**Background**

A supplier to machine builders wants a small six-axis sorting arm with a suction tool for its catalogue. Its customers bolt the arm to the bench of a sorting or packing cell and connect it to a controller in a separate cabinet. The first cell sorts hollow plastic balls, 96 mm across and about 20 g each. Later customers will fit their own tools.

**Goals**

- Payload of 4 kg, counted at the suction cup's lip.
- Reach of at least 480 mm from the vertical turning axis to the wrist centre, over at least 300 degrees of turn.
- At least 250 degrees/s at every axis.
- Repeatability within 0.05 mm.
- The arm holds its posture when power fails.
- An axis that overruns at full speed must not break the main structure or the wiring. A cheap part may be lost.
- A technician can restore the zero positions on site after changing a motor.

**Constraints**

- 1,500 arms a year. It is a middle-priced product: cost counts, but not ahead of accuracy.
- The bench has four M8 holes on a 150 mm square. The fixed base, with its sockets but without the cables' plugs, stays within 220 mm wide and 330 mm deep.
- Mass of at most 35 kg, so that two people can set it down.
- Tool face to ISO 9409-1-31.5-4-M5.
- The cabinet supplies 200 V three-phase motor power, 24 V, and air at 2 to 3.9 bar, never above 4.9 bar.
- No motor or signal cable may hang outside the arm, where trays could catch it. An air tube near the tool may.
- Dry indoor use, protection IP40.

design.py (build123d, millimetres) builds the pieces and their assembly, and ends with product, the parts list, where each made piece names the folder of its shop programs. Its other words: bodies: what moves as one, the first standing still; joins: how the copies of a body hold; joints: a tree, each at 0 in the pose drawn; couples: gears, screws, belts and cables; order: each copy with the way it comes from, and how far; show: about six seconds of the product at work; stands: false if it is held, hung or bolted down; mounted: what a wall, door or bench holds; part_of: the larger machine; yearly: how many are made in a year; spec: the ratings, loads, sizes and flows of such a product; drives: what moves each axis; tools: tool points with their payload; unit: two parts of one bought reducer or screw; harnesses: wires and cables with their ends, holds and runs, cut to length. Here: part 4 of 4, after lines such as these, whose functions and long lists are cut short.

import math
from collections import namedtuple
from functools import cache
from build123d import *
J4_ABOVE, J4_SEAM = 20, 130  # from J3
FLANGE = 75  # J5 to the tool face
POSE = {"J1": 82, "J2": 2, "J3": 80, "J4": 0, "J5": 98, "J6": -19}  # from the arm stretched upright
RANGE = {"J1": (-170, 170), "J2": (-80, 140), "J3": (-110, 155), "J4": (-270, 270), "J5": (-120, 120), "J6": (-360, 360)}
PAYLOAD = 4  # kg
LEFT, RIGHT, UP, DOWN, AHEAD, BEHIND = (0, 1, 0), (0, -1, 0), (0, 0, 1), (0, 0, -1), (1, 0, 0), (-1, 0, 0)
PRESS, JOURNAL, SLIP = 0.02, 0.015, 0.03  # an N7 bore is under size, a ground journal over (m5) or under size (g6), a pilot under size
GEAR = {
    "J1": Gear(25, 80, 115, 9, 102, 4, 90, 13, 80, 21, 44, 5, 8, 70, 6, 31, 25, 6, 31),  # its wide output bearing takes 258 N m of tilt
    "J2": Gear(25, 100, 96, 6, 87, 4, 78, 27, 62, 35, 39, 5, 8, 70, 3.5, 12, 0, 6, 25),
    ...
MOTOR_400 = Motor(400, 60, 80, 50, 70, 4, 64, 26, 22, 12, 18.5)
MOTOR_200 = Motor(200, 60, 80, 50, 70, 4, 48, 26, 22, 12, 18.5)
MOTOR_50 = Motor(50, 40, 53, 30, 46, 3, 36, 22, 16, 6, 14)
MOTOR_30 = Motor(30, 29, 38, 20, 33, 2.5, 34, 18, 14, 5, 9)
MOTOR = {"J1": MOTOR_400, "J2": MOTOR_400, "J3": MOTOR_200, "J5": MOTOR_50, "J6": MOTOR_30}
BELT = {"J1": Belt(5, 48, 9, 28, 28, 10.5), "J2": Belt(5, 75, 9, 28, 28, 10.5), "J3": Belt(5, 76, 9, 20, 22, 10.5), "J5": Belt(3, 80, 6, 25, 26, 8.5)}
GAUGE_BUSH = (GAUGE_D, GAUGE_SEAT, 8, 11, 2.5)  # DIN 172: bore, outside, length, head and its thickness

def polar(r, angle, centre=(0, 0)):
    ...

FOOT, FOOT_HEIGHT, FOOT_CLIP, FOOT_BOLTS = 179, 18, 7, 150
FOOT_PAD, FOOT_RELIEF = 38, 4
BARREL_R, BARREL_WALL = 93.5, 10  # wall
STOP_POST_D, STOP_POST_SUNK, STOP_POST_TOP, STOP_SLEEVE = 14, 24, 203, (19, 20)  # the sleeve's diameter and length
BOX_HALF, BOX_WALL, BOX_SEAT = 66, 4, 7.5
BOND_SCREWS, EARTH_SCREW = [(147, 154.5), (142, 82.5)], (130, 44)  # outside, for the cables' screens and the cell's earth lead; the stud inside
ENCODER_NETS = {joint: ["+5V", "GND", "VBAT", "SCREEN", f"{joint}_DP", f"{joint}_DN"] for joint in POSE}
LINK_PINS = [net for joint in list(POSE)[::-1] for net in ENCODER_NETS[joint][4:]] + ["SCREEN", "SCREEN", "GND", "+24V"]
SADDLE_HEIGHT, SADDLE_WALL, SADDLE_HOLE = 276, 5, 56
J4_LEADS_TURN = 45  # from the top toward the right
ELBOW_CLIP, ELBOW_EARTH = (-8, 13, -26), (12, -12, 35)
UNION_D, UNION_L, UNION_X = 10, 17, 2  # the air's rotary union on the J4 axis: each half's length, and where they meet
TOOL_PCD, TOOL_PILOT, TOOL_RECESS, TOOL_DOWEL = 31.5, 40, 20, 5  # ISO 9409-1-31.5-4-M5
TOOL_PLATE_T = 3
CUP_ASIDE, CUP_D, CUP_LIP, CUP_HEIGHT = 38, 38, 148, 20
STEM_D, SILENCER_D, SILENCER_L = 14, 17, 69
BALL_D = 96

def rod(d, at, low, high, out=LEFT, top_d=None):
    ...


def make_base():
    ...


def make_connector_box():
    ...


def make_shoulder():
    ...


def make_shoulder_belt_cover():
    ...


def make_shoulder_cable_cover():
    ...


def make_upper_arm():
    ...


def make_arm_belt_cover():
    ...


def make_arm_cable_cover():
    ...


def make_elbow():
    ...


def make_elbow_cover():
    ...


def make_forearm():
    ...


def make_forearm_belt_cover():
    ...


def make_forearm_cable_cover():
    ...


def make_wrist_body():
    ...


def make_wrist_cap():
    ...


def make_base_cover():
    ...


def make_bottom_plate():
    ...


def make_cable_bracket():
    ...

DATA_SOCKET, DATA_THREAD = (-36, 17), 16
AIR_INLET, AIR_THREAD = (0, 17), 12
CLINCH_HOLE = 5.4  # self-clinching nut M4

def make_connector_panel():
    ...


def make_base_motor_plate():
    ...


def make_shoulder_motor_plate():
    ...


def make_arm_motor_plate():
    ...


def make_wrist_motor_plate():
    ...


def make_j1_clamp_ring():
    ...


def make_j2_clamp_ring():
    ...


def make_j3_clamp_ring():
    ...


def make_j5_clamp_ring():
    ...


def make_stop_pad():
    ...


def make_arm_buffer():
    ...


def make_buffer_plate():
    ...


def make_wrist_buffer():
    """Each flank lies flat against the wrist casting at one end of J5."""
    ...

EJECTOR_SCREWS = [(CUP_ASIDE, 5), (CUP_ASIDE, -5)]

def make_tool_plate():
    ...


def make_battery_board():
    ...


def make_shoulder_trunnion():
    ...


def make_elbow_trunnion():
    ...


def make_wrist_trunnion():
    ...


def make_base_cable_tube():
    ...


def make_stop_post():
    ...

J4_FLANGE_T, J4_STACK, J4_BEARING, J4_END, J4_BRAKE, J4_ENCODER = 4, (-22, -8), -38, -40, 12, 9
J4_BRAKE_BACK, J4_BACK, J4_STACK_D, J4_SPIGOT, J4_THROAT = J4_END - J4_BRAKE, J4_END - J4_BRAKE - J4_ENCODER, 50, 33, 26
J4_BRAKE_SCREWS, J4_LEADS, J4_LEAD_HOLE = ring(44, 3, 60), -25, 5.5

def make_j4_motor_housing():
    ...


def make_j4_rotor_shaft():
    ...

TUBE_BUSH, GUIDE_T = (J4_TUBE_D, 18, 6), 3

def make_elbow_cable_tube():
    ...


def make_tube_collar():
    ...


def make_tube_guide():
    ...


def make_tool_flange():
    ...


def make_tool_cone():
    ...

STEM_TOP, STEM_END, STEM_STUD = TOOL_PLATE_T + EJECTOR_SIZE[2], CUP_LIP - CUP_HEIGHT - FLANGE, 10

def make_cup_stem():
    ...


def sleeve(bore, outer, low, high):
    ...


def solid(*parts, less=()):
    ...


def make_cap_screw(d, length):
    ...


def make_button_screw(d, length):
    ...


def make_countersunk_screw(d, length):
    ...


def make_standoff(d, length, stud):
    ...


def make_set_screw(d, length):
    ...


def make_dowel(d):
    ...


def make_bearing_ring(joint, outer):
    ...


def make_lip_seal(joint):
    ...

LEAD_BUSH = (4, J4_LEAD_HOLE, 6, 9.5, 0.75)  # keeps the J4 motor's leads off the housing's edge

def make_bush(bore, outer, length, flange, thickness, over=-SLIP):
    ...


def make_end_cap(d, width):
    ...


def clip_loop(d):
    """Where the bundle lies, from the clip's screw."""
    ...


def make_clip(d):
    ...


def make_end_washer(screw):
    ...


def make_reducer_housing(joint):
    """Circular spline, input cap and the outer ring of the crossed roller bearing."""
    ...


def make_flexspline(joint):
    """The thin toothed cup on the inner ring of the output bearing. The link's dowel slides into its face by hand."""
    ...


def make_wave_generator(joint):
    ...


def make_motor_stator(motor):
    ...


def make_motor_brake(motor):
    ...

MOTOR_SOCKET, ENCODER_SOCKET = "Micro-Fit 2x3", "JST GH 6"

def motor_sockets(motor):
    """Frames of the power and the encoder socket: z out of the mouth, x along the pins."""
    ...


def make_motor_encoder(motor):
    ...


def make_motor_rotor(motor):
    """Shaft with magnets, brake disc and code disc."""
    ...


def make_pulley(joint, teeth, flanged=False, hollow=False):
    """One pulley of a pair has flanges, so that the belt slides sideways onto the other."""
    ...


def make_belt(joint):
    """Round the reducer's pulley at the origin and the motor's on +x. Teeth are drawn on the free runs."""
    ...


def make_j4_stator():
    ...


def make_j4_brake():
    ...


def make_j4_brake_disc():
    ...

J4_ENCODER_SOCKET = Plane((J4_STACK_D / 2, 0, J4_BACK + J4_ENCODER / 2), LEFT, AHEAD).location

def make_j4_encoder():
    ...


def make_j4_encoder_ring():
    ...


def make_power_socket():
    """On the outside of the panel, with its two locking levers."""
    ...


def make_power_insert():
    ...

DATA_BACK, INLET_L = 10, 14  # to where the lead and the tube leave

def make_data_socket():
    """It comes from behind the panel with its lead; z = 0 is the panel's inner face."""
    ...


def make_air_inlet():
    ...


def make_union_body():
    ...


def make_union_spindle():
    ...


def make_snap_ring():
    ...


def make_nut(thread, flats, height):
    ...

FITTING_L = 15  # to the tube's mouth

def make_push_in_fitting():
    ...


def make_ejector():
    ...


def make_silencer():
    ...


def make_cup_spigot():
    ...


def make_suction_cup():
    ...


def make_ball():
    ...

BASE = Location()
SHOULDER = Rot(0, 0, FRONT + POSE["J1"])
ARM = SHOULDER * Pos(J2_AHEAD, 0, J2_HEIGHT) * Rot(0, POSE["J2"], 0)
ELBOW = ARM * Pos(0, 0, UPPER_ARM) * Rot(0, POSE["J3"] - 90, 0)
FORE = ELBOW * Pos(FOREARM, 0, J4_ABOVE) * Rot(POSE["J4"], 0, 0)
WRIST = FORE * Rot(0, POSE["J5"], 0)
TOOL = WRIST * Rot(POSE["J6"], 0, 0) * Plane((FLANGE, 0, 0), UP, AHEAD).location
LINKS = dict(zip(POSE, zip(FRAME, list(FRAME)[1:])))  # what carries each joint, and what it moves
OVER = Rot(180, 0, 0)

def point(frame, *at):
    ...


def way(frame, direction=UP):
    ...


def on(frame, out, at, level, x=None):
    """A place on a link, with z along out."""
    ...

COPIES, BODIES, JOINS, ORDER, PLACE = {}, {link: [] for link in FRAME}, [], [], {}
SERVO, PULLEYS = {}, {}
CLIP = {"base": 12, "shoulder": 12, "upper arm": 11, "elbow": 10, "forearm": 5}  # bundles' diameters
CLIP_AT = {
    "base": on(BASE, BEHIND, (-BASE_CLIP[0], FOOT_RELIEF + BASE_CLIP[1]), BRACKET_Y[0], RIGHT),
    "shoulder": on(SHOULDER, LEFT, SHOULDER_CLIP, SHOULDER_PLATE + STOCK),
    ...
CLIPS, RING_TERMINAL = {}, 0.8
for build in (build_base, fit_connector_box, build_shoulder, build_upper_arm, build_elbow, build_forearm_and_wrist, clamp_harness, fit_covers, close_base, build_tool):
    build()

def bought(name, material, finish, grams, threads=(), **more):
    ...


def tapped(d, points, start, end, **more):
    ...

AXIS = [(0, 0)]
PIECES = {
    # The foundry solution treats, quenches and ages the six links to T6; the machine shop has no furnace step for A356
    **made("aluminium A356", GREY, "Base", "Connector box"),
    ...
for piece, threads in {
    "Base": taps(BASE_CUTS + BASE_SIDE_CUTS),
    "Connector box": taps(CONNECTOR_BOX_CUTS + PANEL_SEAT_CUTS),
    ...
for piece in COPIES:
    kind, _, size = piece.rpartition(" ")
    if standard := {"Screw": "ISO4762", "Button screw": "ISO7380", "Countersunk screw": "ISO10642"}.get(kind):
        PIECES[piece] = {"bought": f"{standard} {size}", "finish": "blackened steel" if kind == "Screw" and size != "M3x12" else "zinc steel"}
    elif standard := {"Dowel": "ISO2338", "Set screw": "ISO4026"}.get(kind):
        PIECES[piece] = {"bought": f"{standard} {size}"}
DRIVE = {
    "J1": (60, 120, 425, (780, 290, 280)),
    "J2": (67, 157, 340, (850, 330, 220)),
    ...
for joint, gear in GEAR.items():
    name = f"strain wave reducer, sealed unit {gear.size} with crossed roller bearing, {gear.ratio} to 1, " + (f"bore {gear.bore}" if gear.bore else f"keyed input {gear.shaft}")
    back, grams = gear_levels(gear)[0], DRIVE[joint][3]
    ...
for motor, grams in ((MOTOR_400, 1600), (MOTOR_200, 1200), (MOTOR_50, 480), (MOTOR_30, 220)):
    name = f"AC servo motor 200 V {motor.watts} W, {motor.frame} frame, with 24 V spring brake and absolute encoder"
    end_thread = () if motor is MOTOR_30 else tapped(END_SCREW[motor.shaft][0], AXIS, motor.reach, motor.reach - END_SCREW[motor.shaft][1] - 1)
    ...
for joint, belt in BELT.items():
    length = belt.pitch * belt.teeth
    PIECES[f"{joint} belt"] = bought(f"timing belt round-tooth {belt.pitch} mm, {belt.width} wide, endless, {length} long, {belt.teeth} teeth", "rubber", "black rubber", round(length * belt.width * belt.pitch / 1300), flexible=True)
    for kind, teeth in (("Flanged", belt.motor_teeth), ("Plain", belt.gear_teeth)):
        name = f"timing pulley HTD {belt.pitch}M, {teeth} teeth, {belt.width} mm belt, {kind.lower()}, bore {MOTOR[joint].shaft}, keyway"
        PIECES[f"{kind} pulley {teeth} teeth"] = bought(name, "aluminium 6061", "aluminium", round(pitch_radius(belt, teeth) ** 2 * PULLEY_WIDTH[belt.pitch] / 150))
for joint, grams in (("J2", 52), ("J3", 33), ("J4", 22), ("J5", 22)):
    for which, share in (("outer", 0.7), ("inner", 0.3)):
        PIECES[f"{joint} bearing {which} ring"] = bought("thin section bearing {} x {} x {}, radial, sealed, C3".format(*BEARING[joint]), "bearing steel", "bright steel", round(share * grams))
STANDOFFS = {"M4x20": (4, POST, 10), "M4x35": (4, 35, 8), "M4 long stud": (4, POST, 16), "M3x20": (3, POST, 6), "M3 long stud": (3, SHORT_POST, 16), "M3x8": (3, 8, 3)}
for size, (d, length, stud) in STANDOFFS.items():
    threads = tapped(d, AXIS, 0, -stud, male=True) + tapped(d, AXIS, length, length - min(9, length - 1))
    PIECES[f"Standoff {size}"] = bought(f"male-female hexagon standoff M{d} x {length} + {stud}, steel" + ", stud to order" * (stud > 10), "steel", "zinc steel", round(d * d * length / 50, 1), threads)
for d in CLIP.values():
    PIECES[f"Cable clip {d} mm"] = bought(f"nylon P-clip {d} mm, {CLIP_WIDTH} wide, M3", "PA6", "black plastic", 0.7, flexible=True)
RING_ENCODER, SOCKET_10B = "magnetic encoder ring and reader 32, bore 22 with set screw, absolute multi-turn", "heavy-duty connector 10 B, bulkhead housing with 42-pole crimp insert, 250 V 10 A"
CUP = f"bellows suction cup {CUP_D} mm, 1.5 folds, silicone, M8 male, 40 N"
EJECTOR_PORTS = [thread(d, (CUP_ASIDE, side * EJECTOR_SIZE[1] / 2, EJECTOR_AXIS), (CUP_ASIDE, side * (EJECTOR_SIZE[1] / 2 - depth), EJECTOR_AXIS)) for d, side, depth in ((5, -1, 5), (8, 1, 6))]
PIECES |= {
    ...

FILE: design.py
    "Motor socket housing": bought(SOCKET_10B, "aluminium", "grey paint", 110),
    "Motor socket insert": bought(SOCKET_10B, "PC", "grey plastic", 70),
    "Data socket": bought("M12 panel socket, 17 poles, rear mounting, M16 thread", "brass", "nickel", 24, tapped(DATA_THREAD, AXIS, 0, 8, male=True, pitch=1.5)),
    "Data socket nut": bought("panel nut M16 x 1.5", "brass", "nickel", 3, tapped(DATA_THREAD, AXIS, 0, 3, pitch=1.5)),
    "Air inlet": bought("push-in bulkhead union M12, 4 mm tube, 10 bar", "brass", "nickel", 14, tapped(AIR_THREAD, AXIS, 0, -INLET_L, male=True, pitch=1)),
    "Air inlet nut": bought("panel nut M12 x 1", "brass", "nickel", 2, tapped(AIR_THREAD, AXIS, 0, 3, pitch=1)),
    "Large washer M5": bought("large washer ISO7093 M5, 15 x 1", "steel", "zinc steel", 1.2),
    "Large washer M3": bought("large washer ISO7093 M3, 9 x 0.8", "steel", "zinc steel", 0.4),
    "Earth screw": {"bought": "ISO7380 M4x6", "finish": "zinc steel"},
    "Earth nut": {"bought": "ISO4032 M4"},
    "Earth lock nut": {"bought": "ISO10511 M4"},
    "Clinch nut": {"bought": "CLINCH M4"},
    "Foot washer": {"bought": "ISO7089 M8"},
    "Foot bolt": bought("hold-down socket screw M8 x 35, drawn as far as the bench top", "steel", "zinc steel", 12, tapped(8, AXIS, -7, -FOOT_HEIGHT - 1.6, male=True), hosted=True),  # 15 mm more go into the bench
    "Tool dowel": {"bought": "ISO2338 5x12"},
    "Push-in fitting": bought("miniature push-in fitting M5 for 4 mm tube, round body with inside hexagon, 10 bar", "brass", "nickel", 4, tapped(5, AXIS, 0, -3, male=True)),
    "Ejector": bought("vacuum ejector, nozzle 0.7, 2 to 6 bar", "aluminium", "aluminium", 22, EJECTOR_PORTS + tapped(8, [(CUP_ASIDE, 0)], STEM_TOP, STEM_TOP - STEM_STUD - 0.7) + tapped(3, EJECTOR_SCREWS, TOOL_PLATE_T, TOOL_PLATE_T + 6)),
    "Silencer": bought("open-ended exhaust silencer M8", "acetal", "#e4e0cf plastic", 10, tapped(8, AXIS, 0, -5, male=True)),
    "Cup spigot": bought(CUP, "brass", "brass", 14, tapped(8, AXIS, STEM_END, STEM_END - 8, male=True)),
    "Suction cup": bought(CUP, "silicone rubber", "#e6e4d2 plastic", 6, flexible=True),
    "Ball": bought(f"hollow play ball {BALL_D} mm", "LDPE", "#1257c4 plastic", 21, prop=True),
}

# ======== Wiring
# The controller stands in a cabinet of its own, with the six servo amplifiers, the brake outputs and the stop circuit,
# which cuts the amplifiers and lets the brakes fall in. The mains breaker, the brakes' fuse and each motor's overload
# trip (in its amplifier) are there too. Its two cables end at the connector panel.
# All single wires are fine-stranded PTFE for 600 V. They cross the joints loose and greased, with no sleeve, so that each twists
# by itself, and are clamped on every link before anything branches off. Only such wires twist at J4 and J5: the data pairs' jackets
# end behind the elbow's clip, and the air tube turns with the forearm in a rotary union.
#
#   Supply                   Source                        Reaches                        By
#   200 V 3~, 2.6 A (8 peak) amplifiers 1 and 2            J1 and J2 motor, 400 W         motor socket 1-3 and 7-9, AWG22
#   200 V 3~, 1.5 A (4.5)    amplifier 3                   J3 motor, 200 W                motor socket 13-15, AWG24
#   200 V 3~, 1.1 A (3.3)    amplifier 4                   J4 frameless motor             motor socket 19-21, AWG26
#   200 V 3~, 0.6 and 0.4 A  amplifiers 5 and 6            J5 and J6 motor, 50 and 30 W   motor socket 25-27 and 31-33, AWG26
#   Earth                    cabinet                       each motor's frame and link    the pin after each W, AWG20: under 0.07 ohm to the wrist
#   Earth                    cabinet                       connector box; elbow           pin 37, AWG16; pin 38, AWG18
#   24 V, 0.3 A each         brake outputs 1 to 6          six spring brakes              the last two of each motor's six pins, AWG26
#   24 V, fused 0.5 A        encoder card, by data socket  battery board                  screened cable, 0.14 mm2
#   5 V, 0.5 A               regulator on the board        six absolute encoders          two wires each, AWG28
#   RS-485                   encoder card, by data socket  six absolute encoders          a screened twisted pair each, 0.08 mm2; screens earthed in the cabinet
#   3.6 V, under 1 mA        lithium cell on the board     the encoders' turn counters    a wire each, AWG28
#   Air, 2 to 3.9 bar        valve in the cabinet          ejector                        4 mm tube, inside as far as the forearm

WINDING = {"J1": (22, 2.6), "J2": (22, 2.6), "J3": (24, 1.5), "J4": (26, 1.1), "J5": (26, 0.6), "J6": (26, 0.4)}  # AWG, amps
AIR_TUBE = {"kind": "PU air hose", "d": 4, "finish": "#1668d8 plastic"}
STIFF_TUBE = {**AIR_TUBE, "kind": "soft PA12 air hose"}  # it turns the union's spindle without winding up


def end(piece, by, place, **more):
    return {"on": piece, "by": by, "at": point(place, 0, 0, 0), "out": way(place), "row": way(place, AHEAD), **more}


def led(frame, *points):
    return [point(frame, *at) for at in points]


def breakout(frame, at, along, **more):
    return {"at": point(frame, *at), "along": way(frame, along), **more}


def clipped(link):
    return breakout(CLIP_AT[link], clip_loop(CLIP[link]), RIGHT, by=CLIPS[link], after=CLIPS[link])


def on_barrel(angle, z):
    return breakout(BASE, (*polar(BARREL_R - BARREL_WALL - 3, angle), z), (*polar(1, angle + 90), 0), by="tape", on="Base-1")


def pushed_in(fitting):
    return end(fitting, "fitting", PLACE[fitting] * Pos(0, 0, FITTING_L))


# The J4 plug pairs lie against the elbow's right wall and roof, on adhesive mounts that aren't drawn
J4_PLUGS = {"motor": ("Micro-Fit 2x2", on(ELBOW, BEHIND, (-30, 44), 38)), "brake": ("JST SM 2", on(ELBOW, BEHIND, (23, 53), 36))}
ENCODER_ENDS = {"J4": end("J4 encoder-1", ENCODER_SOCKET, PLACE["J4 encoder-1"] * J4_ENCODER_SOCKET)}
ARM_ENDS = {
    "power": end("Motor socket housing-1", "heavy-duty 42", PLACE["Motor socket insert-1"] * Pos(0, 0, -8) * OVER, drawn="Motor socket insert-1", amps=10),
    "board": {"board": "Battery board-1", "ref": "J2"},
    "earth": end("Earth nut-1", "ring M4", on(BASE, UP, (3.2 + BOX_WALL - BOX_HALF, EARTH_SCREW[0]), EARTH_SCREW[1])),
    "elbow earth": end("Elbow-1", "ring M4", on(ELBOW, BEHIND, ELBOW_EARTH[1:], ELBOW_EARTH[0])),
    "air in": end("Air inlet-1", "fitting", PLACE["Air inlet-1"] * Pos(0, 0, -INLET_L) * OVER),
    "air out": end("Air union body-1", "fitting", PLACE["Air union body-1"] * Pos(0, 0, -UNION_L) * OVER),
    "jackets": breakout(ELBOW, (-22, 3.5, -20), BEHIND, by="strip", body="elbow"),
    "J4 jacket": breakout(ELBOW, (24, -4, 58), AHEAD, by="strip", body="elbow"),
    **{f"J4 {name}": end("Elbow-1", *plug, mates=f"J4 {name} leads.plug") for name, plug in J4_PLUGS.items()},
}
for joint, motor in MOTOR.items():
    power, data = motor_sockets(motor)
    ARM_ENDS[f"{joint} motor"] = end(SERVO[joint][2], MOTOR_SOCKET, PLACE[f"{joint} motor"] * power)
    ENCODER_ENDS[joint] = end(SERVO[joint][2], ENCODER_SOCKET, PLACE[f"{joint} motor"] * data)
ARM_ENDS |= {f"{joint} encoder": plug for joint, plug in ENCODER_ENDS.items() if joint != "J1"}

ARM_WIRES = [["PE", "power.37", "earth.1", "AWG16 green-yellow"], ["PE", "power.38", "elbow earth.1", "AWG18 PTFE flex 600 V green-yellow"]]
for k, (joint, (gauge, amps)) in enumerate(WINDING.items()):
    for pin, (net, colour) in enumerate((("U", "red"), ("V", "white"), ("W", "black")), 1):
        ARM_WIRES.append([f"{joint}_{net}", f"power.{6 * k + pin}", f"{joint} motor.{pin}", f"AWG{gauge} PTFE flex 600 V {colour}", amps])
    ARM_WIRES.append(["PE", f"power.{6 * k + 4}", f"{joint} motor.4", "AWG20 PTFE flex 600 V green-yellow"])
    for pin, net in ((5, "BRAKE_24V"), (6, "BRAKE_0V")):
        ARM_WIRES.append([f"{joint}_{net}", f"power.{6 * k + pin}", f"{joint} motor.{pin}" if joint in MOTOR else f"{joint} brake.{pin - 4}", "AWG26 PTFE flex 600 V yellow", 0.3])

CORE_COLOURS = ("red", "black", "brown", "screen", "blue", "violet")
# Pairs that go on from their jackets twisted with their drain wires: where the jacket ends, and the cores that come before theirs
STRIPPED = {"J4": ("J4 jacket", 0), "J5": ("jackets", 0), "J6": ("jackets", 3)}


def encoder_wiring(joint, place=0, count=1):
    """Three supply wires and a data cable. Several encoders share a plug on the board, two pins at a time."""
    pins = [2 * (count * pair + place) + pin for pair in range(3) for pin in (1, 2)]
    plug, wires, cores = f"{joint} encoder", [], []
    jacket, before = STRIPPED.get(joint, (plug, 3))
    for k, (net, pin, colour) in enumerate(zip(ENCODER_NETS[joint], pins, CORE_COLOURS), 1):
        if k <= 3:
            wires.append([net, f"board.{pin}", f"{plug}.{k}", f"AWG28 PTFE flex 600 V {colour}", 0.08 if k < 3 else 0.01])
        else:
            core = before + len(cores) + 1
            cores.append([net, str(pin), str(core), colour, 0.01])
            if joint in STRIPPED:
                wires.append([net, f"{jacket}.{core}", f"{plug}.{k}", "AWG28 PTFE flex 600 V twisted pair " + colour.replace("screen", "grey"), 0.01])
    return wires, {"kind": "1x2x0.08 screened twisted-pair robot cable", "d": 2.7, "from": "board", "to": jacket, "cores": cores}


J1_WIRES, J1_PAIR = encoder_wiring("J1")
ARM_SUPPLIES, ARM_PAIRS = zip(*[encoder_wiring(joint, k, len(POSE) - 1) for k, joint in enumerate(list(POSE)[1:])])


def j4_leads(name, piece, place, length, *points):
    """The cartridge's own leads, which end in plugs under the elbow cover."""
    kind, plug = J4_PLUGS[name]
    wires = [wire for wire in ARM_WIRES if wire[2].startswith(f"J4 {name}")]
    return {
        "name": f"J4 {name} leads",
        "after": "@J4 cartridge",
        "ends": {"coil": end(piece, "lead", PLACE[piece] * place, pitch=1), "plug": end("Elbow-1", kind, plug * OVER, mates=f"Arm.J4 {name}", fitted_in_place=name == "motor")},
        "holds": {},
        "runs": [["plug", length, *led(ELBOW, *points), "coil"]],
        "wires": [[net, f"coil.{pin}", f"plug.{pin}", *wire] for pin, (net, _, _, *wire) in enumerate(wires, 1)],
    }


LINK_CORES = [[net, str(pin), str(pin), "screen" if net == "SCREEN" else ("blue", "white")[pin % 2], 0.15 if pin > 14 else 0.01] for pin, net in enumerate(LINK_PINS, 1) if pin != 14]
HARNESSES = [
    {
        "name": "Arm",
        "after": "@tool",
        "ends": ARM_ENDS,
        "holds": {
            **{link: clipped(link) for link in CLIPS},
            "box": breakout(BASE, (-36, 110, 68), (-0.3, -1, -0.4)),
            "fork": breakout(BASE, (-53, 22, 42), (0, -1, -0.4)),
            "elbow fork": breakout(ELBOW, (-26, -9, 28), (1, 0, 1), body="elbow"),
            "J2 fork": breakout(SHOULDER, (43, 57, 280), DOWN, by="tape", on="Shoulder-1"),
            "wrist": breakout(WRIST, (-13, -16, 0), BEHIND, tie="Motor 30 W brake-1"),
        },
        "runs": [
            ["power", 100, *led(BASE, (-6, 134, 120), (-24, 124, 88)), "box"],
            ["earth", 55, *led(BASE, (-52, 134, 70)), "box"],
            ["air in", 75, "box"],
            ["box", 100, *led(BASE, (-39, 85, 59), (-42, 60, 53)), "fork"],
            ["J1 motor", 70, *led(BASE, (-42, 44, 24), (-54, 44, 42)), "fork"],
            ["fork", 95, *led(BASE, (-42, 1, 32), (-20, 1, 30), (-4, 1, 42)), "base"],
            ["board", 48, "base"],
            ["base", 350, *led(SHOULDER, (0, 0, 125), (0, 0, 190), (12, 8, 214), (24, 34, 222), (17, 58, 242)), "shoulder"],
            ["shoulder", 62, *led(SHOULDER, (26, 60, 302)), "J2 fork"],
            ["J2 fork", 70, *led(SHOULDER, (34, 60, 262), (14, 50, 249)), "J2 motor"],
            ["J2 fork", 105, *led(SHOULDER, (34, 68, 254), (14, 70, 232), (2, 52, 229)), "J2 encoder"],
            ["shoulder", 300, *led(SHOULDER, (17, 63, 318), (20, 52, 342)), *led(ARM, (0, 26, 2), (-6, 16, 30), (-14, 24, 66), (-10, 44, 91), (-3, 62, 108), (-4, 65, 135)), "upper arm"],
            ["upper arm", 115, *led(ARM, (-26, 62, 194), (-36, 62, 178), (-34, 62, 136)), "J3 motor"],
            ["upper arm", 130, *led(ARM, (-30, 64, 198), (-45, 66, 180), (-32, 64, 146)), "J3 encoder"],
            ["upper arm", 275, *led(ARM, (-12, 64, 226), (-8, 62, 256)), *led(ELBOW, (-2, 32, 2), (0, 6, 2), (20, -9, -6), (42, -6, -18), (30, 10, -24)), "elbow"],
            ["elbow", 78, *led(ELBOW, (-24, 0, -17), (-38, -8, 4)), "elbow fork"],
            ["elbow fork", 33, "elbow earth"],
            ["elbow fork", 75, *led(ELBOW, (-10, 10, 38), (8, 21, 50)), "J4 brake"],
            ["elbow fork", 75, *led(ELBOW, (-8, -14, 44), (10, -26, 47)), "J4 motor"],
            ["elbow fork", 62, *led(ELBOW, (-4, -10, 48)), "J4 jacket", 32, *led(ELBOW, (42, -1, 59)), "J4 encoder"],
            ["elbow", 92, *led(ELBOW, (-26, 0, -19), (-43, 0, 0), (-30, 0, 18)), "air out"],
            # From the clip low in the elbow the wires loop round its back, pass the union, and have the elbow's whole length to twist in.
            ["elbow", 14, "jackets", 318, *led(ELBOW, (-35, 8, -14), (-41, 10, 3), (-24, 11, J4_ABOVE), (10, 9, J4_ABOVE), (38, 4.5, J4_ABOVE)),
             *led(FORE, (-121, 0, -4.5), (-109, -12, -6), (-106, -30, -11), (-95, -41, -20)), "forearm"],
            ["forearm", 85, *led(FORE, (-64, -41, -14), (-64, -41, 14), (-72, -34, 28)), "J5 motor"],
            ["forearm", 105, *led(FORE, (-58, -42, -10), (-58, -42, 10), (-72, -38, 29)), "J5 encoder"],
            ["forearm", 128, *led(FORE, (-45, -42, -19), (-14, -43.5, -3), (3, -35, 0)), *led(WRIST, (3, -23, 0)), "wrist"],
            ["wrist", 49, *led(WRIST, (-38, -15, -4), (-44, -6, -5)), "J6 motor"],
            ["wrist", 50, *led(WRIST, (-39, -15, 2), (-43, -5, 5)), "J6 encoder"],
        ],
        "wires": sum(ARM_SUPPLIES, ARM_WIRES),
        "cables": [{**AIR_TUBE, "from": "air in", "to": "air out"}, *ARM_PAIRS],
    },
    j4_leads("motor", "J4 stator-1", on(Rot(0, 0, J4_LEADS_TURN), AHEAD, (0, J4_LEADS), 25, LEFT), 42, (62, -29, 46), (72, -25, 46)),
    j4_leads("brake", "J4 brake-1", on(BASE, AHEAD, (0, J4_END - 4), J4_STACK_D / 2, LEFT), 46, (62, 20, 53), (64, 8, 56)),
    {
        "name": "J1 encoder cable",
        "after": "@bottom plate",
        "ends": {"board": {"board": "Battery board-1", "ref": "J3"}, "J1 encoder": ENCODER_ENDS["J1"]},
        "holds": {"floor": breakout(BASE, (-60, 20, FOOT_RELIEF + 1.5), LEFT, by="tape", on="Bottom plate-1")},
        "runs": [["board", 95, *led(BASE, (-42, -22, 38), (-60, -12, 20)), "floor", 65, *led(BASE, (-44, 52, 14)), "J1 encoder"]],
        "wires": J1_WIRES,
        "cables": [J1_PAIR],
    },
    {
        "name": "Data link",
        "after": "@panel",
        "ends": {"socket": end("Data socket-1", "lead", PLACE["Data socket-1"] * Pos(0, 0, -DATA_BACK) * OVER, pitch=1), "board": {"board": "Battery board-1", "ref": "J1"}},
        "holds": {"rear": on_barrel(150, 51), "front": on_barrel(224, 51)},  # under the side window's sill
        "runs": [["socket", 145, *led(BASE, (-37, 120, 90), (-41, 86, 78)), "rear", 106, "front", 145, *led(BASE, (-25, -62, 66), (14, -40, 70)), "board"]],
        "cables": [{"kind": "7x2x0.14 screened twisted-pair cable", "d": 5.2, "from": "socket", "to": "board", "cores": LINK_CORES}],
    },
    {
        "name": "Forearm air",
        "after": "Air union body-1",
        "ends": {"union": end("Air union spindle-1", "fitting", PLACE["Air union spindle-1"] * Pos(0, 0, UNION_L)), "port": pushed_in("Push-in fitting-1")},
        "holds": {"tie": breakout(FORE, (-104, -17, 9), (0.25, -1, 0.2), tie="Motor 50 W brake-1")},
        "runs": [["union", 148, *led(FORE, (-124, 2, 2), (-110, -4, 5)), "tie", 70, *led(FORE, (-100, -35, 7), (-97, -44, -10), (-99, -38, -25)), "port"]],
        "cables": [{**STIFF_TUBE, "from": "union", "to": "port"}],
    },
    {
        "name": "Tool air",  # with this tool on, the cell limits J5 to 105 degrees each way, and J6 to half a turn from the pose
        "ends": {"forearm": pushed_in("Push-in fitting-2"), "ejector": pushed_in("Push-in fitting-3")},
        "holds": {},
        "runs": [["forearm", 500, *led(BASE, (170, 110, 596), (190, 196, 574), (260, 194, 566), (295, 70, 571)), "ejector"]],
        "cables": [{**AIR_TUBE, "from": "forearm", "to": "ejector"}],
    },
]


def copies(piece, shape):
    return [place * shape for place in COPIES[piece]]


if __name__ == "__main__":
    assembly = Compound(children=[
        *copies("Base", make_base()),  # Base
        *copies("Connector box", make_connector_box()),  # Connector box
        *copies("Connector panel", make_connector_panel()),  # Connector panel
        *copies("Base cover", make_base_cover()),  # Base cover
        *copies("Bottom plate", make_bottom_plate()),  # Bottom plate
        *copies("Cable bracket", make_cable_bracket()),  # Cable bracket
        *copies("Battery board", make_battery_board()),  # Battery board
        *copies("Base motor plate", make_base_motor_plate()),  # Base motor plate
        *copies("Base cable tube", make_base_cable_tube()),  # Base cable tube
        *copies("Shoulder", make_shoulder()),  # Shoulder
        *copies("Shoulder belt cover", make_shoulder_belt_cover()),  # Shoulder belt cover
        *copies("Shoulder cable cover", make_shoulder_cable_cover()),  # Shoulder cable cover
        *copies("Shoulder trunnion", make_shoulder_trunnion()),  # Shoulder trunnion
        *copies("Shoulder motor plate", make_shoulder_motor_plate()),  # Shoulder motor plate
        *copies("Arm motor plate", make_arm_motor_plate()),  # Arm motor plate
        *copies("Upper arm", make_upper_arm()),  # Upper arm
        *copies("Arm belt cover", make_arm_belt_cover()),  # Arm belt cover
        *copies("Arm cable cover", make_arm_cable_cover()),  # Arm cable cover
        *copies("Elbow trunnion", make_elbow_trunnion()),  # Elbow trunnion
        *copies("Elbow", make_elbow()),  # Elbow
        *copies("Elbow cover", make_elbow_cover()),  # Elbow cover
        *copies("J4 motor housing", make_j4_motor_housing()),  # J4 motor housing
        *copies("J4 rotor shaft", make_j4_rotor_shaft()),  # J4 rotor shaft
        *copies("Elbow cable tube", make_elbow_cable_tube()),  # Elbow cable tube
        *copies("Forearm", make_forearm()),  # Forearm
        *copies("Forearm belt cover", make_forearm_belt_cover()),  # Forearm belt cover
        *copies("Forearm cable cover", make_forearm_cable_cover()),  # Forearm cable cover
        *copies("Wrist motor plate", make_wrist_motor_plate()),  # Wrist motor plate
        *copies("Wrist trunnion", make_wrist_trunnion()),  # Wrist trunnion
        *copies("Wrist body", make_wrist_body()),  # Wrist body
        *copies("Wrist cap", make_wrist_cap()),  # Wrist cap
        *copies("Tool flange", make_tool_flange()),  # Tool flange
        *copies("Tool plate", make_tool_plate()),  # Tool plate
        *copies("Tool cone", make_tool_cone()),  # Tool cone

        *copies("Cup stem", make_cup_stem()),  # Cup stem
        *copies("Tube collar", make_tube_collar()),  # Tube collar
        *copies("Tube guide", make_tube_guide()),  # Tube guide
        *copies("J1 clamp ring", make_j1_clamp_ring()),  # J1 clamp ring
        *copies("J2 clamp ring", make_j2_clamp_ring()),  # J2 clamp ring
        *copies("J3 clamp ring", make_j3_clamp_ring()),  # J3 clamp ring
        *copies("J5 clamp ring", make_j5_clamp_ring()),  # J5 clamp ring
        *copies("Stop post", make_stop_post()),  # Stop post
        *copies("Stop pad", make_stop_pad()),  # Stop pad
        *copies("Arm buffer", make_arm_buffer()),  # Arm buffer
        *copies("Wrist buffer", make_wrist_buffer()),  # Wrist buffer
        *copies("Buffer plate", make_buffer_plate()),  # Buffer plate
        *copies("J1 reducer housing", make_reducer_housing("J1")),  # J1 reducer housing
        *copies("J1 flexspline", make_flexspline("J1")),  # J1 flexspline
        *copies("J1 wave generator", make_wave_generator("J1")),  # J1 wave generator
        *copies("J2 reducer housing", make_reducer_housing("J2")),  # J2 reducer housing
        *copies("J2 flexspline", make_flexspline("J2")),  # J2 flexspline
        *copies("J2 wave generator", make_wave_generator("J2")),  # J2 wave generator
        *copies("J3 reducer housing", make_reducer_housing("J3")),  # J3 reducer housing
        *copies("J3 flexspline", make_flexspline("J3")),  # J3 flexspline
        *copies("J3 wave generator", make_wave_generator("J3")),  # J3 wave generator
        *copies("J4 reducer housing", make_reducer_housing("J4")),  # J4 reducer housing
        *copies("J4 flexspline", make_flexspline("J4")),  # J4 flexspline
        *copies("J4 wave generator", make_wave_generator("J4")),  # J4 wave generator
        *copies("J5 reducer housing", make_reducer_housing("J5")),  # J5 reducer housing
        *copies("J5 flexspline", make_flexspline("J5")),  # J5 flexspline
        *copies("J5 wave generator", make_wave_generator("J5")),  # J5 wave generator
        *copies("J6 reducer housing", make_reducer_housing("J6")),  # J6 reducer housing
        *copies("J6 flexspline", make_flexspline("J6")),  # J6 flexspline
        *copies("J6 wave generator", make_wave_generator("J6")),  # J6 wave generator
        *copies("Motor 400 W stator", make_motor_stator(MOTOR_400)),  # Motor 400 W stator
        *copies("Motor 400 W brake", make_motor_brake(MOTOR_400)),  # Motor 400 W brake
        *copies("Motor 400 W encoder", make_motor_encoder(MOTOR_400)),  # Motor 400 W encoder
        *copies("Motor 400 W rotor", make_motor_rotor(MOTOR_400)),  # Motor 400 W rotor
        *copies("Motor 200 W stator", make_motor_stator(MOTOR_200)),  # Motor 200 W stator
        *copies("Motor 200 W brake", make_motor_brake(MOTOR_200)),  # Motor 200 W brake
        *copies("Motor 200 W encoder", make_motor_encoder(MOTOR_200)),  # Motor 200 W encoder
        *copies("Motor 200 W rotor", make_motor_rotor(MOTOR_200)),  # Motor 200 W rotor
        *copies("Motor 50 W stator", make_motor_stator(MOTOR_50)),  # Motor 50 W stator
        *copies("Motor 50 W brake", make_motor_brake(MOTOR_50)),  # Motor 50 W brake
        *copies("Motor 50 W encoder", make_motor_encoder(MOTOR_50)),  # Motor 50 W encoder
        *copies("Motor 50 W rotor", make_motor_rotor(MOTOR_50)),  # Motor 50 W rotor
        *copies("Motor 30 W stator", make_motor_stator(MOTOR_30)),  # Motor 30 W stator
        *copies("Motor 30 W brake", make_motor_brake(MOTOR_30)),  # Motor 30 W brake
        *copies("Motor 30 W encoder", make_motor_encoder(MOTOR_30)),  # Motor 30 W encoder
        *copies("Motor 30 W rotor", make_motor_rotor(MOTOR_30)),  # Motor 30 W rotor
        *copies("J4 stator", make_j4_stator()),  # J4 stator
        *copies("J4 rotor", solid(sleeve(26, 33.8, *J4_STACK))),  # J4 rotor
        *copies("J4 brake", make_j4_brake()),  # J4 brake
        *copies("J4 brake disc", make_j4_brake_disc()),  # J4 brake disc
        *copies("J4 encoder", make_j4_encoder()),  # J4 encoder
        *copies("J4 encoder ring", make_j4_encoder_ring()),  # J4 encoder ring
        *copies("J1 belt", make_belt("J1")),  # J1 belt
        *copies("J2 belt", make_belt("J2")),  # J2 belt
        *copies("J3 belt", make_belt("J3")),  # J3 belt
        *copies("J5 belt", make_belt("J5")),  # J5 belt
        *copies("Hollow pulley 28 teeth", make_pulley("J1", 28, flanged=True, hollow=True)),  # Hollow pulley 28 teeth
        *copies("Flanged pulley 28 teeth", make_pulley("J2", 28, flanged=True)),  # Flanged pulley 28 teeth
        *copies("Plain pulley 28 teeth", make_pulley("J2", 28)),  # Plain pulley 28 teeth
        *copies("Flanged pulley 20 teeth", make_pulley("J3", 20, flanged=True)),  # Flanged pulley 20 teeth
        *copies("Plain pulley 22 teeth", make_pulley("J3", 22)),  # Plain pulley 22 teeth
        *copies("Flanged pulley 25 teeth", make_pulley("J5", 25, flanged=True)),  # Flanged pulley 25 teeth
        *copies("Plain pulley 26 teeth", make_pulley("J5", 26)),  # Plain pulley 26 teeth
        *copies("J2 bearing outer ring", make_bearing_ring("J2", outer=True)),  # J2 bearing outer ring
        *copies("J2 bearing inner ring", make_bearing_ring("J2", outer=False)),  # J2 bearing inner ring
        *copies("J3 bearing outer ring", make_bearing_ring("J3", outer=True)),  # J3 bearing outer ring
        *copies("J3 bearing inner ring", make_bearing_ring("J3", outer=False)),  # J3 bearing inner ring
        *copies("J4 bearing outer ring", make_bearing_ring("J4", outer=True)),  # J4 bearing outer ring
        *copies("J4 bearing inner ring", make_bearing_ring("J4", outer=False)),  # J4 bearing inner ring
        *copies("J5 bearing outer ring", make_bearing_ring("J5", outer=True)),  # J5 bearing outer ring
        *copies("J5 bearing inner ring", make_bearing_ring("J5", outer=False)),  # J5 bearing inner ring
        *copies("J2 lip seal", make_lip_seal("J2")),  # J2 lip seal
        *copies("J3 lip seal", make_lip_seal("J3")),  # J3 lip seal
        *copies("Cable clip 12 mm", make_clip(12)),  # Cable clip 12 mm
        *copies("Cable clip 11 mm", make_clip(11)),  # Cable clip 11 mm
        *copies("Cable clip 10 mm", make_clip(10)),  # Cable clip 10 mm
        *copies("Cable clip 5 mm", make_clip(5)),  # Cable clip 5 mm
        *copies("Stop sleeve", solid(sleeve(STOP_POST_D - 0.4, STOP_SLEEVE[0], 0, STOP_SLEEVE[1]))),  # Stop sleeve
        *copies("Gauge bush", make_bush(*GAUGE_BUSH, over=PRESS / 2)),  # Gauge bush
        *copies("Tube bush", solid(sleeve(TUBE_BUSH[0] + 0.15, TUBE_BUSH[1] + 0.08, 0, TUBE_BUSH[2]))),  # Tube bush
        *copies("Dowel 3x6", make_dowel(3)),  # Dowel 3x6
        *copies("Dowel 4x8", make_dowel(4)),  # Dowel 4x8
        *copies("Dowel 6x12", make_dowel(6)),  # Dowel 6x12
        *copies("Lead bush", make_bush(*LEAD_BUSH)),  # Lead bush
        *copies("Saddle cap", make_end_cap(SADDLE_HOLE, 4)),  # Saddle cap
        *copies("J4 snap ring", make_snap_ring()),  # J4 snap ring
        *copies("Air union body", make_union_body()),  # Air union body
        *copies("Air union spindle", make_union_spindle()),  # Air union spindle
        *copies("Motor socket housing", make_power_socket()),  # Motor socket housing
        *copies("Motor socket insert", make_power_insert()),  # Motor socket insert
        *copies("Data socket", make_data_socket()),  # Data socket
        *copies("Data socket nut", make_nut(DATA_THREAD, 19, 3)),  # Data socket nut
        *copies("Air inlet", make_air_inlet()),  # Air inlet
        *copies("Air inlet nut", make_nut(AIR_THREAD, 15, 3)),  # Air inlet nut
        *copies("Earth nut", make_nut(4, 7, 3.2)),  # Earth nut
        *copies("Earth lock nut", solid(make_nut(4, 7, 3.2), sleeve(4, 6.6, 3.2, 5))),  # Earth lock nut
        *copies("Clinch nut", solid(sleeve(4, CLINCH_HOLE, -0.9, 0), sleeve(4, 7.9, 0, 2))),  # Clinch nut
        *copies("Push-in fitting", make_push_in_fitting()),  # Push-in fitting
        *copies("Ejector", make_ejector()),  # Ejector
        *copies("Silencer", make_silencer()),  # Silencer
        *copies("Cup spigot", make_cup_spigot()),  # Cup spigot
        *copies("Suction cup", make_suction_cup()),  # Suction cup
        *copies("Ball", make_ball()),  # Ball
        *copies("Tool dowel", solid(rod(TOOL_DOWEL, (0, 0), 0, 12, UP))),  # Tool dowel
        *copies("Foot washer", solid(sleeve(8.4, 16, 0, 1.6))),  # Foot washer
        *copies("Foot bolt", make_cap_screw(8, FOOT_HEIGHT + 1.6)),  # Foot bolt
        *copies("Large washer M5", make_end_washer(5)),  # Large washer M5
        *copies("Large washer M3", make_end_washer(3)),  # Large washer M3
        *copies("Standoff M4x20", make_standoff(*STANDOFFS["M4x20"])),  # Standoff M4x20
        *copies("Standoff M4x35", make_standoff(*STANDOFFS["M4x35"])),  # Standoff M4x35
        *copies("Standoff M4 long stud", make_standoff(*STANDOFFS["M4 long stud"])),  # Standoff M4 long stud
        *copies("Standoff M3x20", make_standoff(*STANDOFFS["M3x20"])),  # Standoff M3x20
        *copies("Standoff M3 long stud", make_standoff(*STANDOFFS["M3 long stud"])),  # Standoff M3 long stud
        *copies("Standoff M3x8", make_standoff(*STANDOFFS["M3x8"])),  # Standoff M3x8
        *copies("Screw M2.5x8", make_cap_screw(2.5, 8)),  # Screw M2.5x8
        *copies("Screw M2.5x30", make_cap_screw(2.5, 30)),  # Screw M2.5x30
        *copies("Screw M3x6", make_cap_screw(3, 6)),  # Screw M3x6
        *copies("Screw M3x8", make_cap_screw(3, 8)),  # Screw M3x8
        *copies("Screw M3x12", make_cap_screw(3, 12)),  # Screw M3x12
        *copies("Screw M3x16", make_cap_screw(3, 16)),  # Screw M3x16
        *copies("Screw M3x20", make_cap_screw(3, 20)),  # Screw M3x20
        *copies("Screw M4x8", make_cap_screw(4, 8)),  # Screw M4x8
        *copies("Screw M4x12", make_cap_screw(4, 12)),  # Screw M4x12
        *copies("Screw M4x16", make_cap_screw(4, 16)),  # Screw M4x16
        *copies("Screw M5x16", make_cap_screw(5, 16)),  # Screw M5x16
        *copies("Screw M5x20", make_cap_screw(5, 20)),  # Screw M5x20
        *copies("Screw M5x25", make_cap_screw(5, 25)),  # Screw M5x25
        *copies("Set screw M3x5", make_set_screw(3, 5)),  # Set screw M3x5
        *copies("Earth screw", make_button_screw(4, 6)),  # Earth screw
        *copies("Button screw M3x6", make_button_screw(3, 6)),  # Button screw M3x6
        *copies("Button screw M3x8", make_button_screw(3, 8)),  # Button screw M3x8
        *copies("Button screw M4x8", make_button_screw(4, 8)),  # Button screw M4x8
        *copies("Button screw M4x10", make_button_screw(4, 10)),  # Button screw M4x10
        *copies("Button screw M4x16", make_button_screw(4, 16)),  # Button screw M4x16
        *copies("Button screw M5x10", make_button_screw(5, 10)),  # Button screw M5x10
        *copies("Countersunk screw M3x8", make_countersunk_screw(3, 8)),  # Countersunk screw M3x8
    ])

JOINT_AXES = {"J1": (SHOULDER, UP), "J2": (ARM, LEFT), "J3": (ELBOW, LEFT), "J4": (FORE, AHEAD), "J5": (WRIST, LEFT), "J6": (TOOL, UP)}


def hinge(name, carrier, moved, at, joint, **more):
    return {"name": name, "type": "hinge", "on": carrier, "moves": moved, "at": point(at, 0, 0, 0), "axis": way(*JOINT_AXES[joint]), **more}


product = {
    "name": "Small six-axis sorting arm",
    "yearly": 1500,
    "pieces": PIECES,
    "bodies": BODIES,
    "joins": JOINS,
    "joints": [
        *[hinge(j, *LINKS[j], PLACE[f"{j} flexspline-1"], j, range=[end - POSE[j] for end in RANGE[j]]) for j in POSE],
        *[hinge(f"{j} input", LINKS[j][0], f"{j} input", PLACE[f"{j} wave generator-1"], j) for j in POSE],
        *[hinge(f"{j} motor", LINKS[j][0], f"{j} motor", PLACE[f"{j} motor"], j) for j in BELT],
    ],
    "couples": [
        *[{"follows": f"{j} input", "drive": j, "ratio": -GEAR[j].ratio, "between": [f"{j} wave generator-1", f"{j} flexspline-1"], "unit": True} for j in POSE],
        *[{"follows": f"{j} motor", "drive": f"{j} input", "between": [PULLEYS[f"{j} motor"], PULLEYS[f"{j} input"]], "belt": f"{j} belt-1"} for j in BELT],
    ],
    "drives": [
        {"joint": j, "by": SERVO[j][::3] if j in SERVO else ["J4 stator-1", "J4 rotor-1"], "rated": rated, "peak": peak, "speed": speed, "brake": True}
        for j, (rated, peak, speed, _) in DRIVE.items()
    ],
    "tools": [{"on": "Tool flange-1", "at": point(TOOL, CUP_ASIDE, 0, CUP_LIP - FLANGE), "payload_kg": PAYLOAD}],  # the arm's rating, at the cup's lip
    "harnesses": HARNESSES,
    "order": ORDER,
    "show": [
        {"move": {"J2": 22, "J3": 8, "J5": -30}, "seconds": 0.8},
        {"move": {"J2": 0, "J3": 0, "J5": 0}, "seconds": 0.6},
        {"move": {"J1": -110, "J4": 60, "J5": -50, "J6": 90}, "seconds": 1},
        {"move": {"J1": -215, "J2": 30, "J3": 12, "J4": 0, "J5": -42, "J6": 0}, "seconds": 1},
        {"move": {"J2": 50, "J3": 18, "J5": -68}, "seconds": 0.6},
        {"move": {"J2": 30, "J3": 12, "J5": -42}, "seconds": 0.5},
        {"move": {"J1": 0, "J2": 0, "J3": 0, "J5": 0}, "seconds": 1.5},
    ],
    "stands": False,
    "mounted": ["Base-1"],
    "part_of": "ball-sorting cell",
    "spec": {
        "grams": 27300,
        "mates": [["Tool flange-1", f"PCD {TOOL_PCD}"], ["Base-1", f"holes {FOOT_BOLTS}"]],
        "flows": [{"of": "air", "bar": 4.9, "in": point(PLACE["Push-in fitting-3"], 0, 0, FITTING_L - 1), "out": point(PLACE["Silencer-1"], 0, 0, SILENCER_L - 1)}],
    },
}
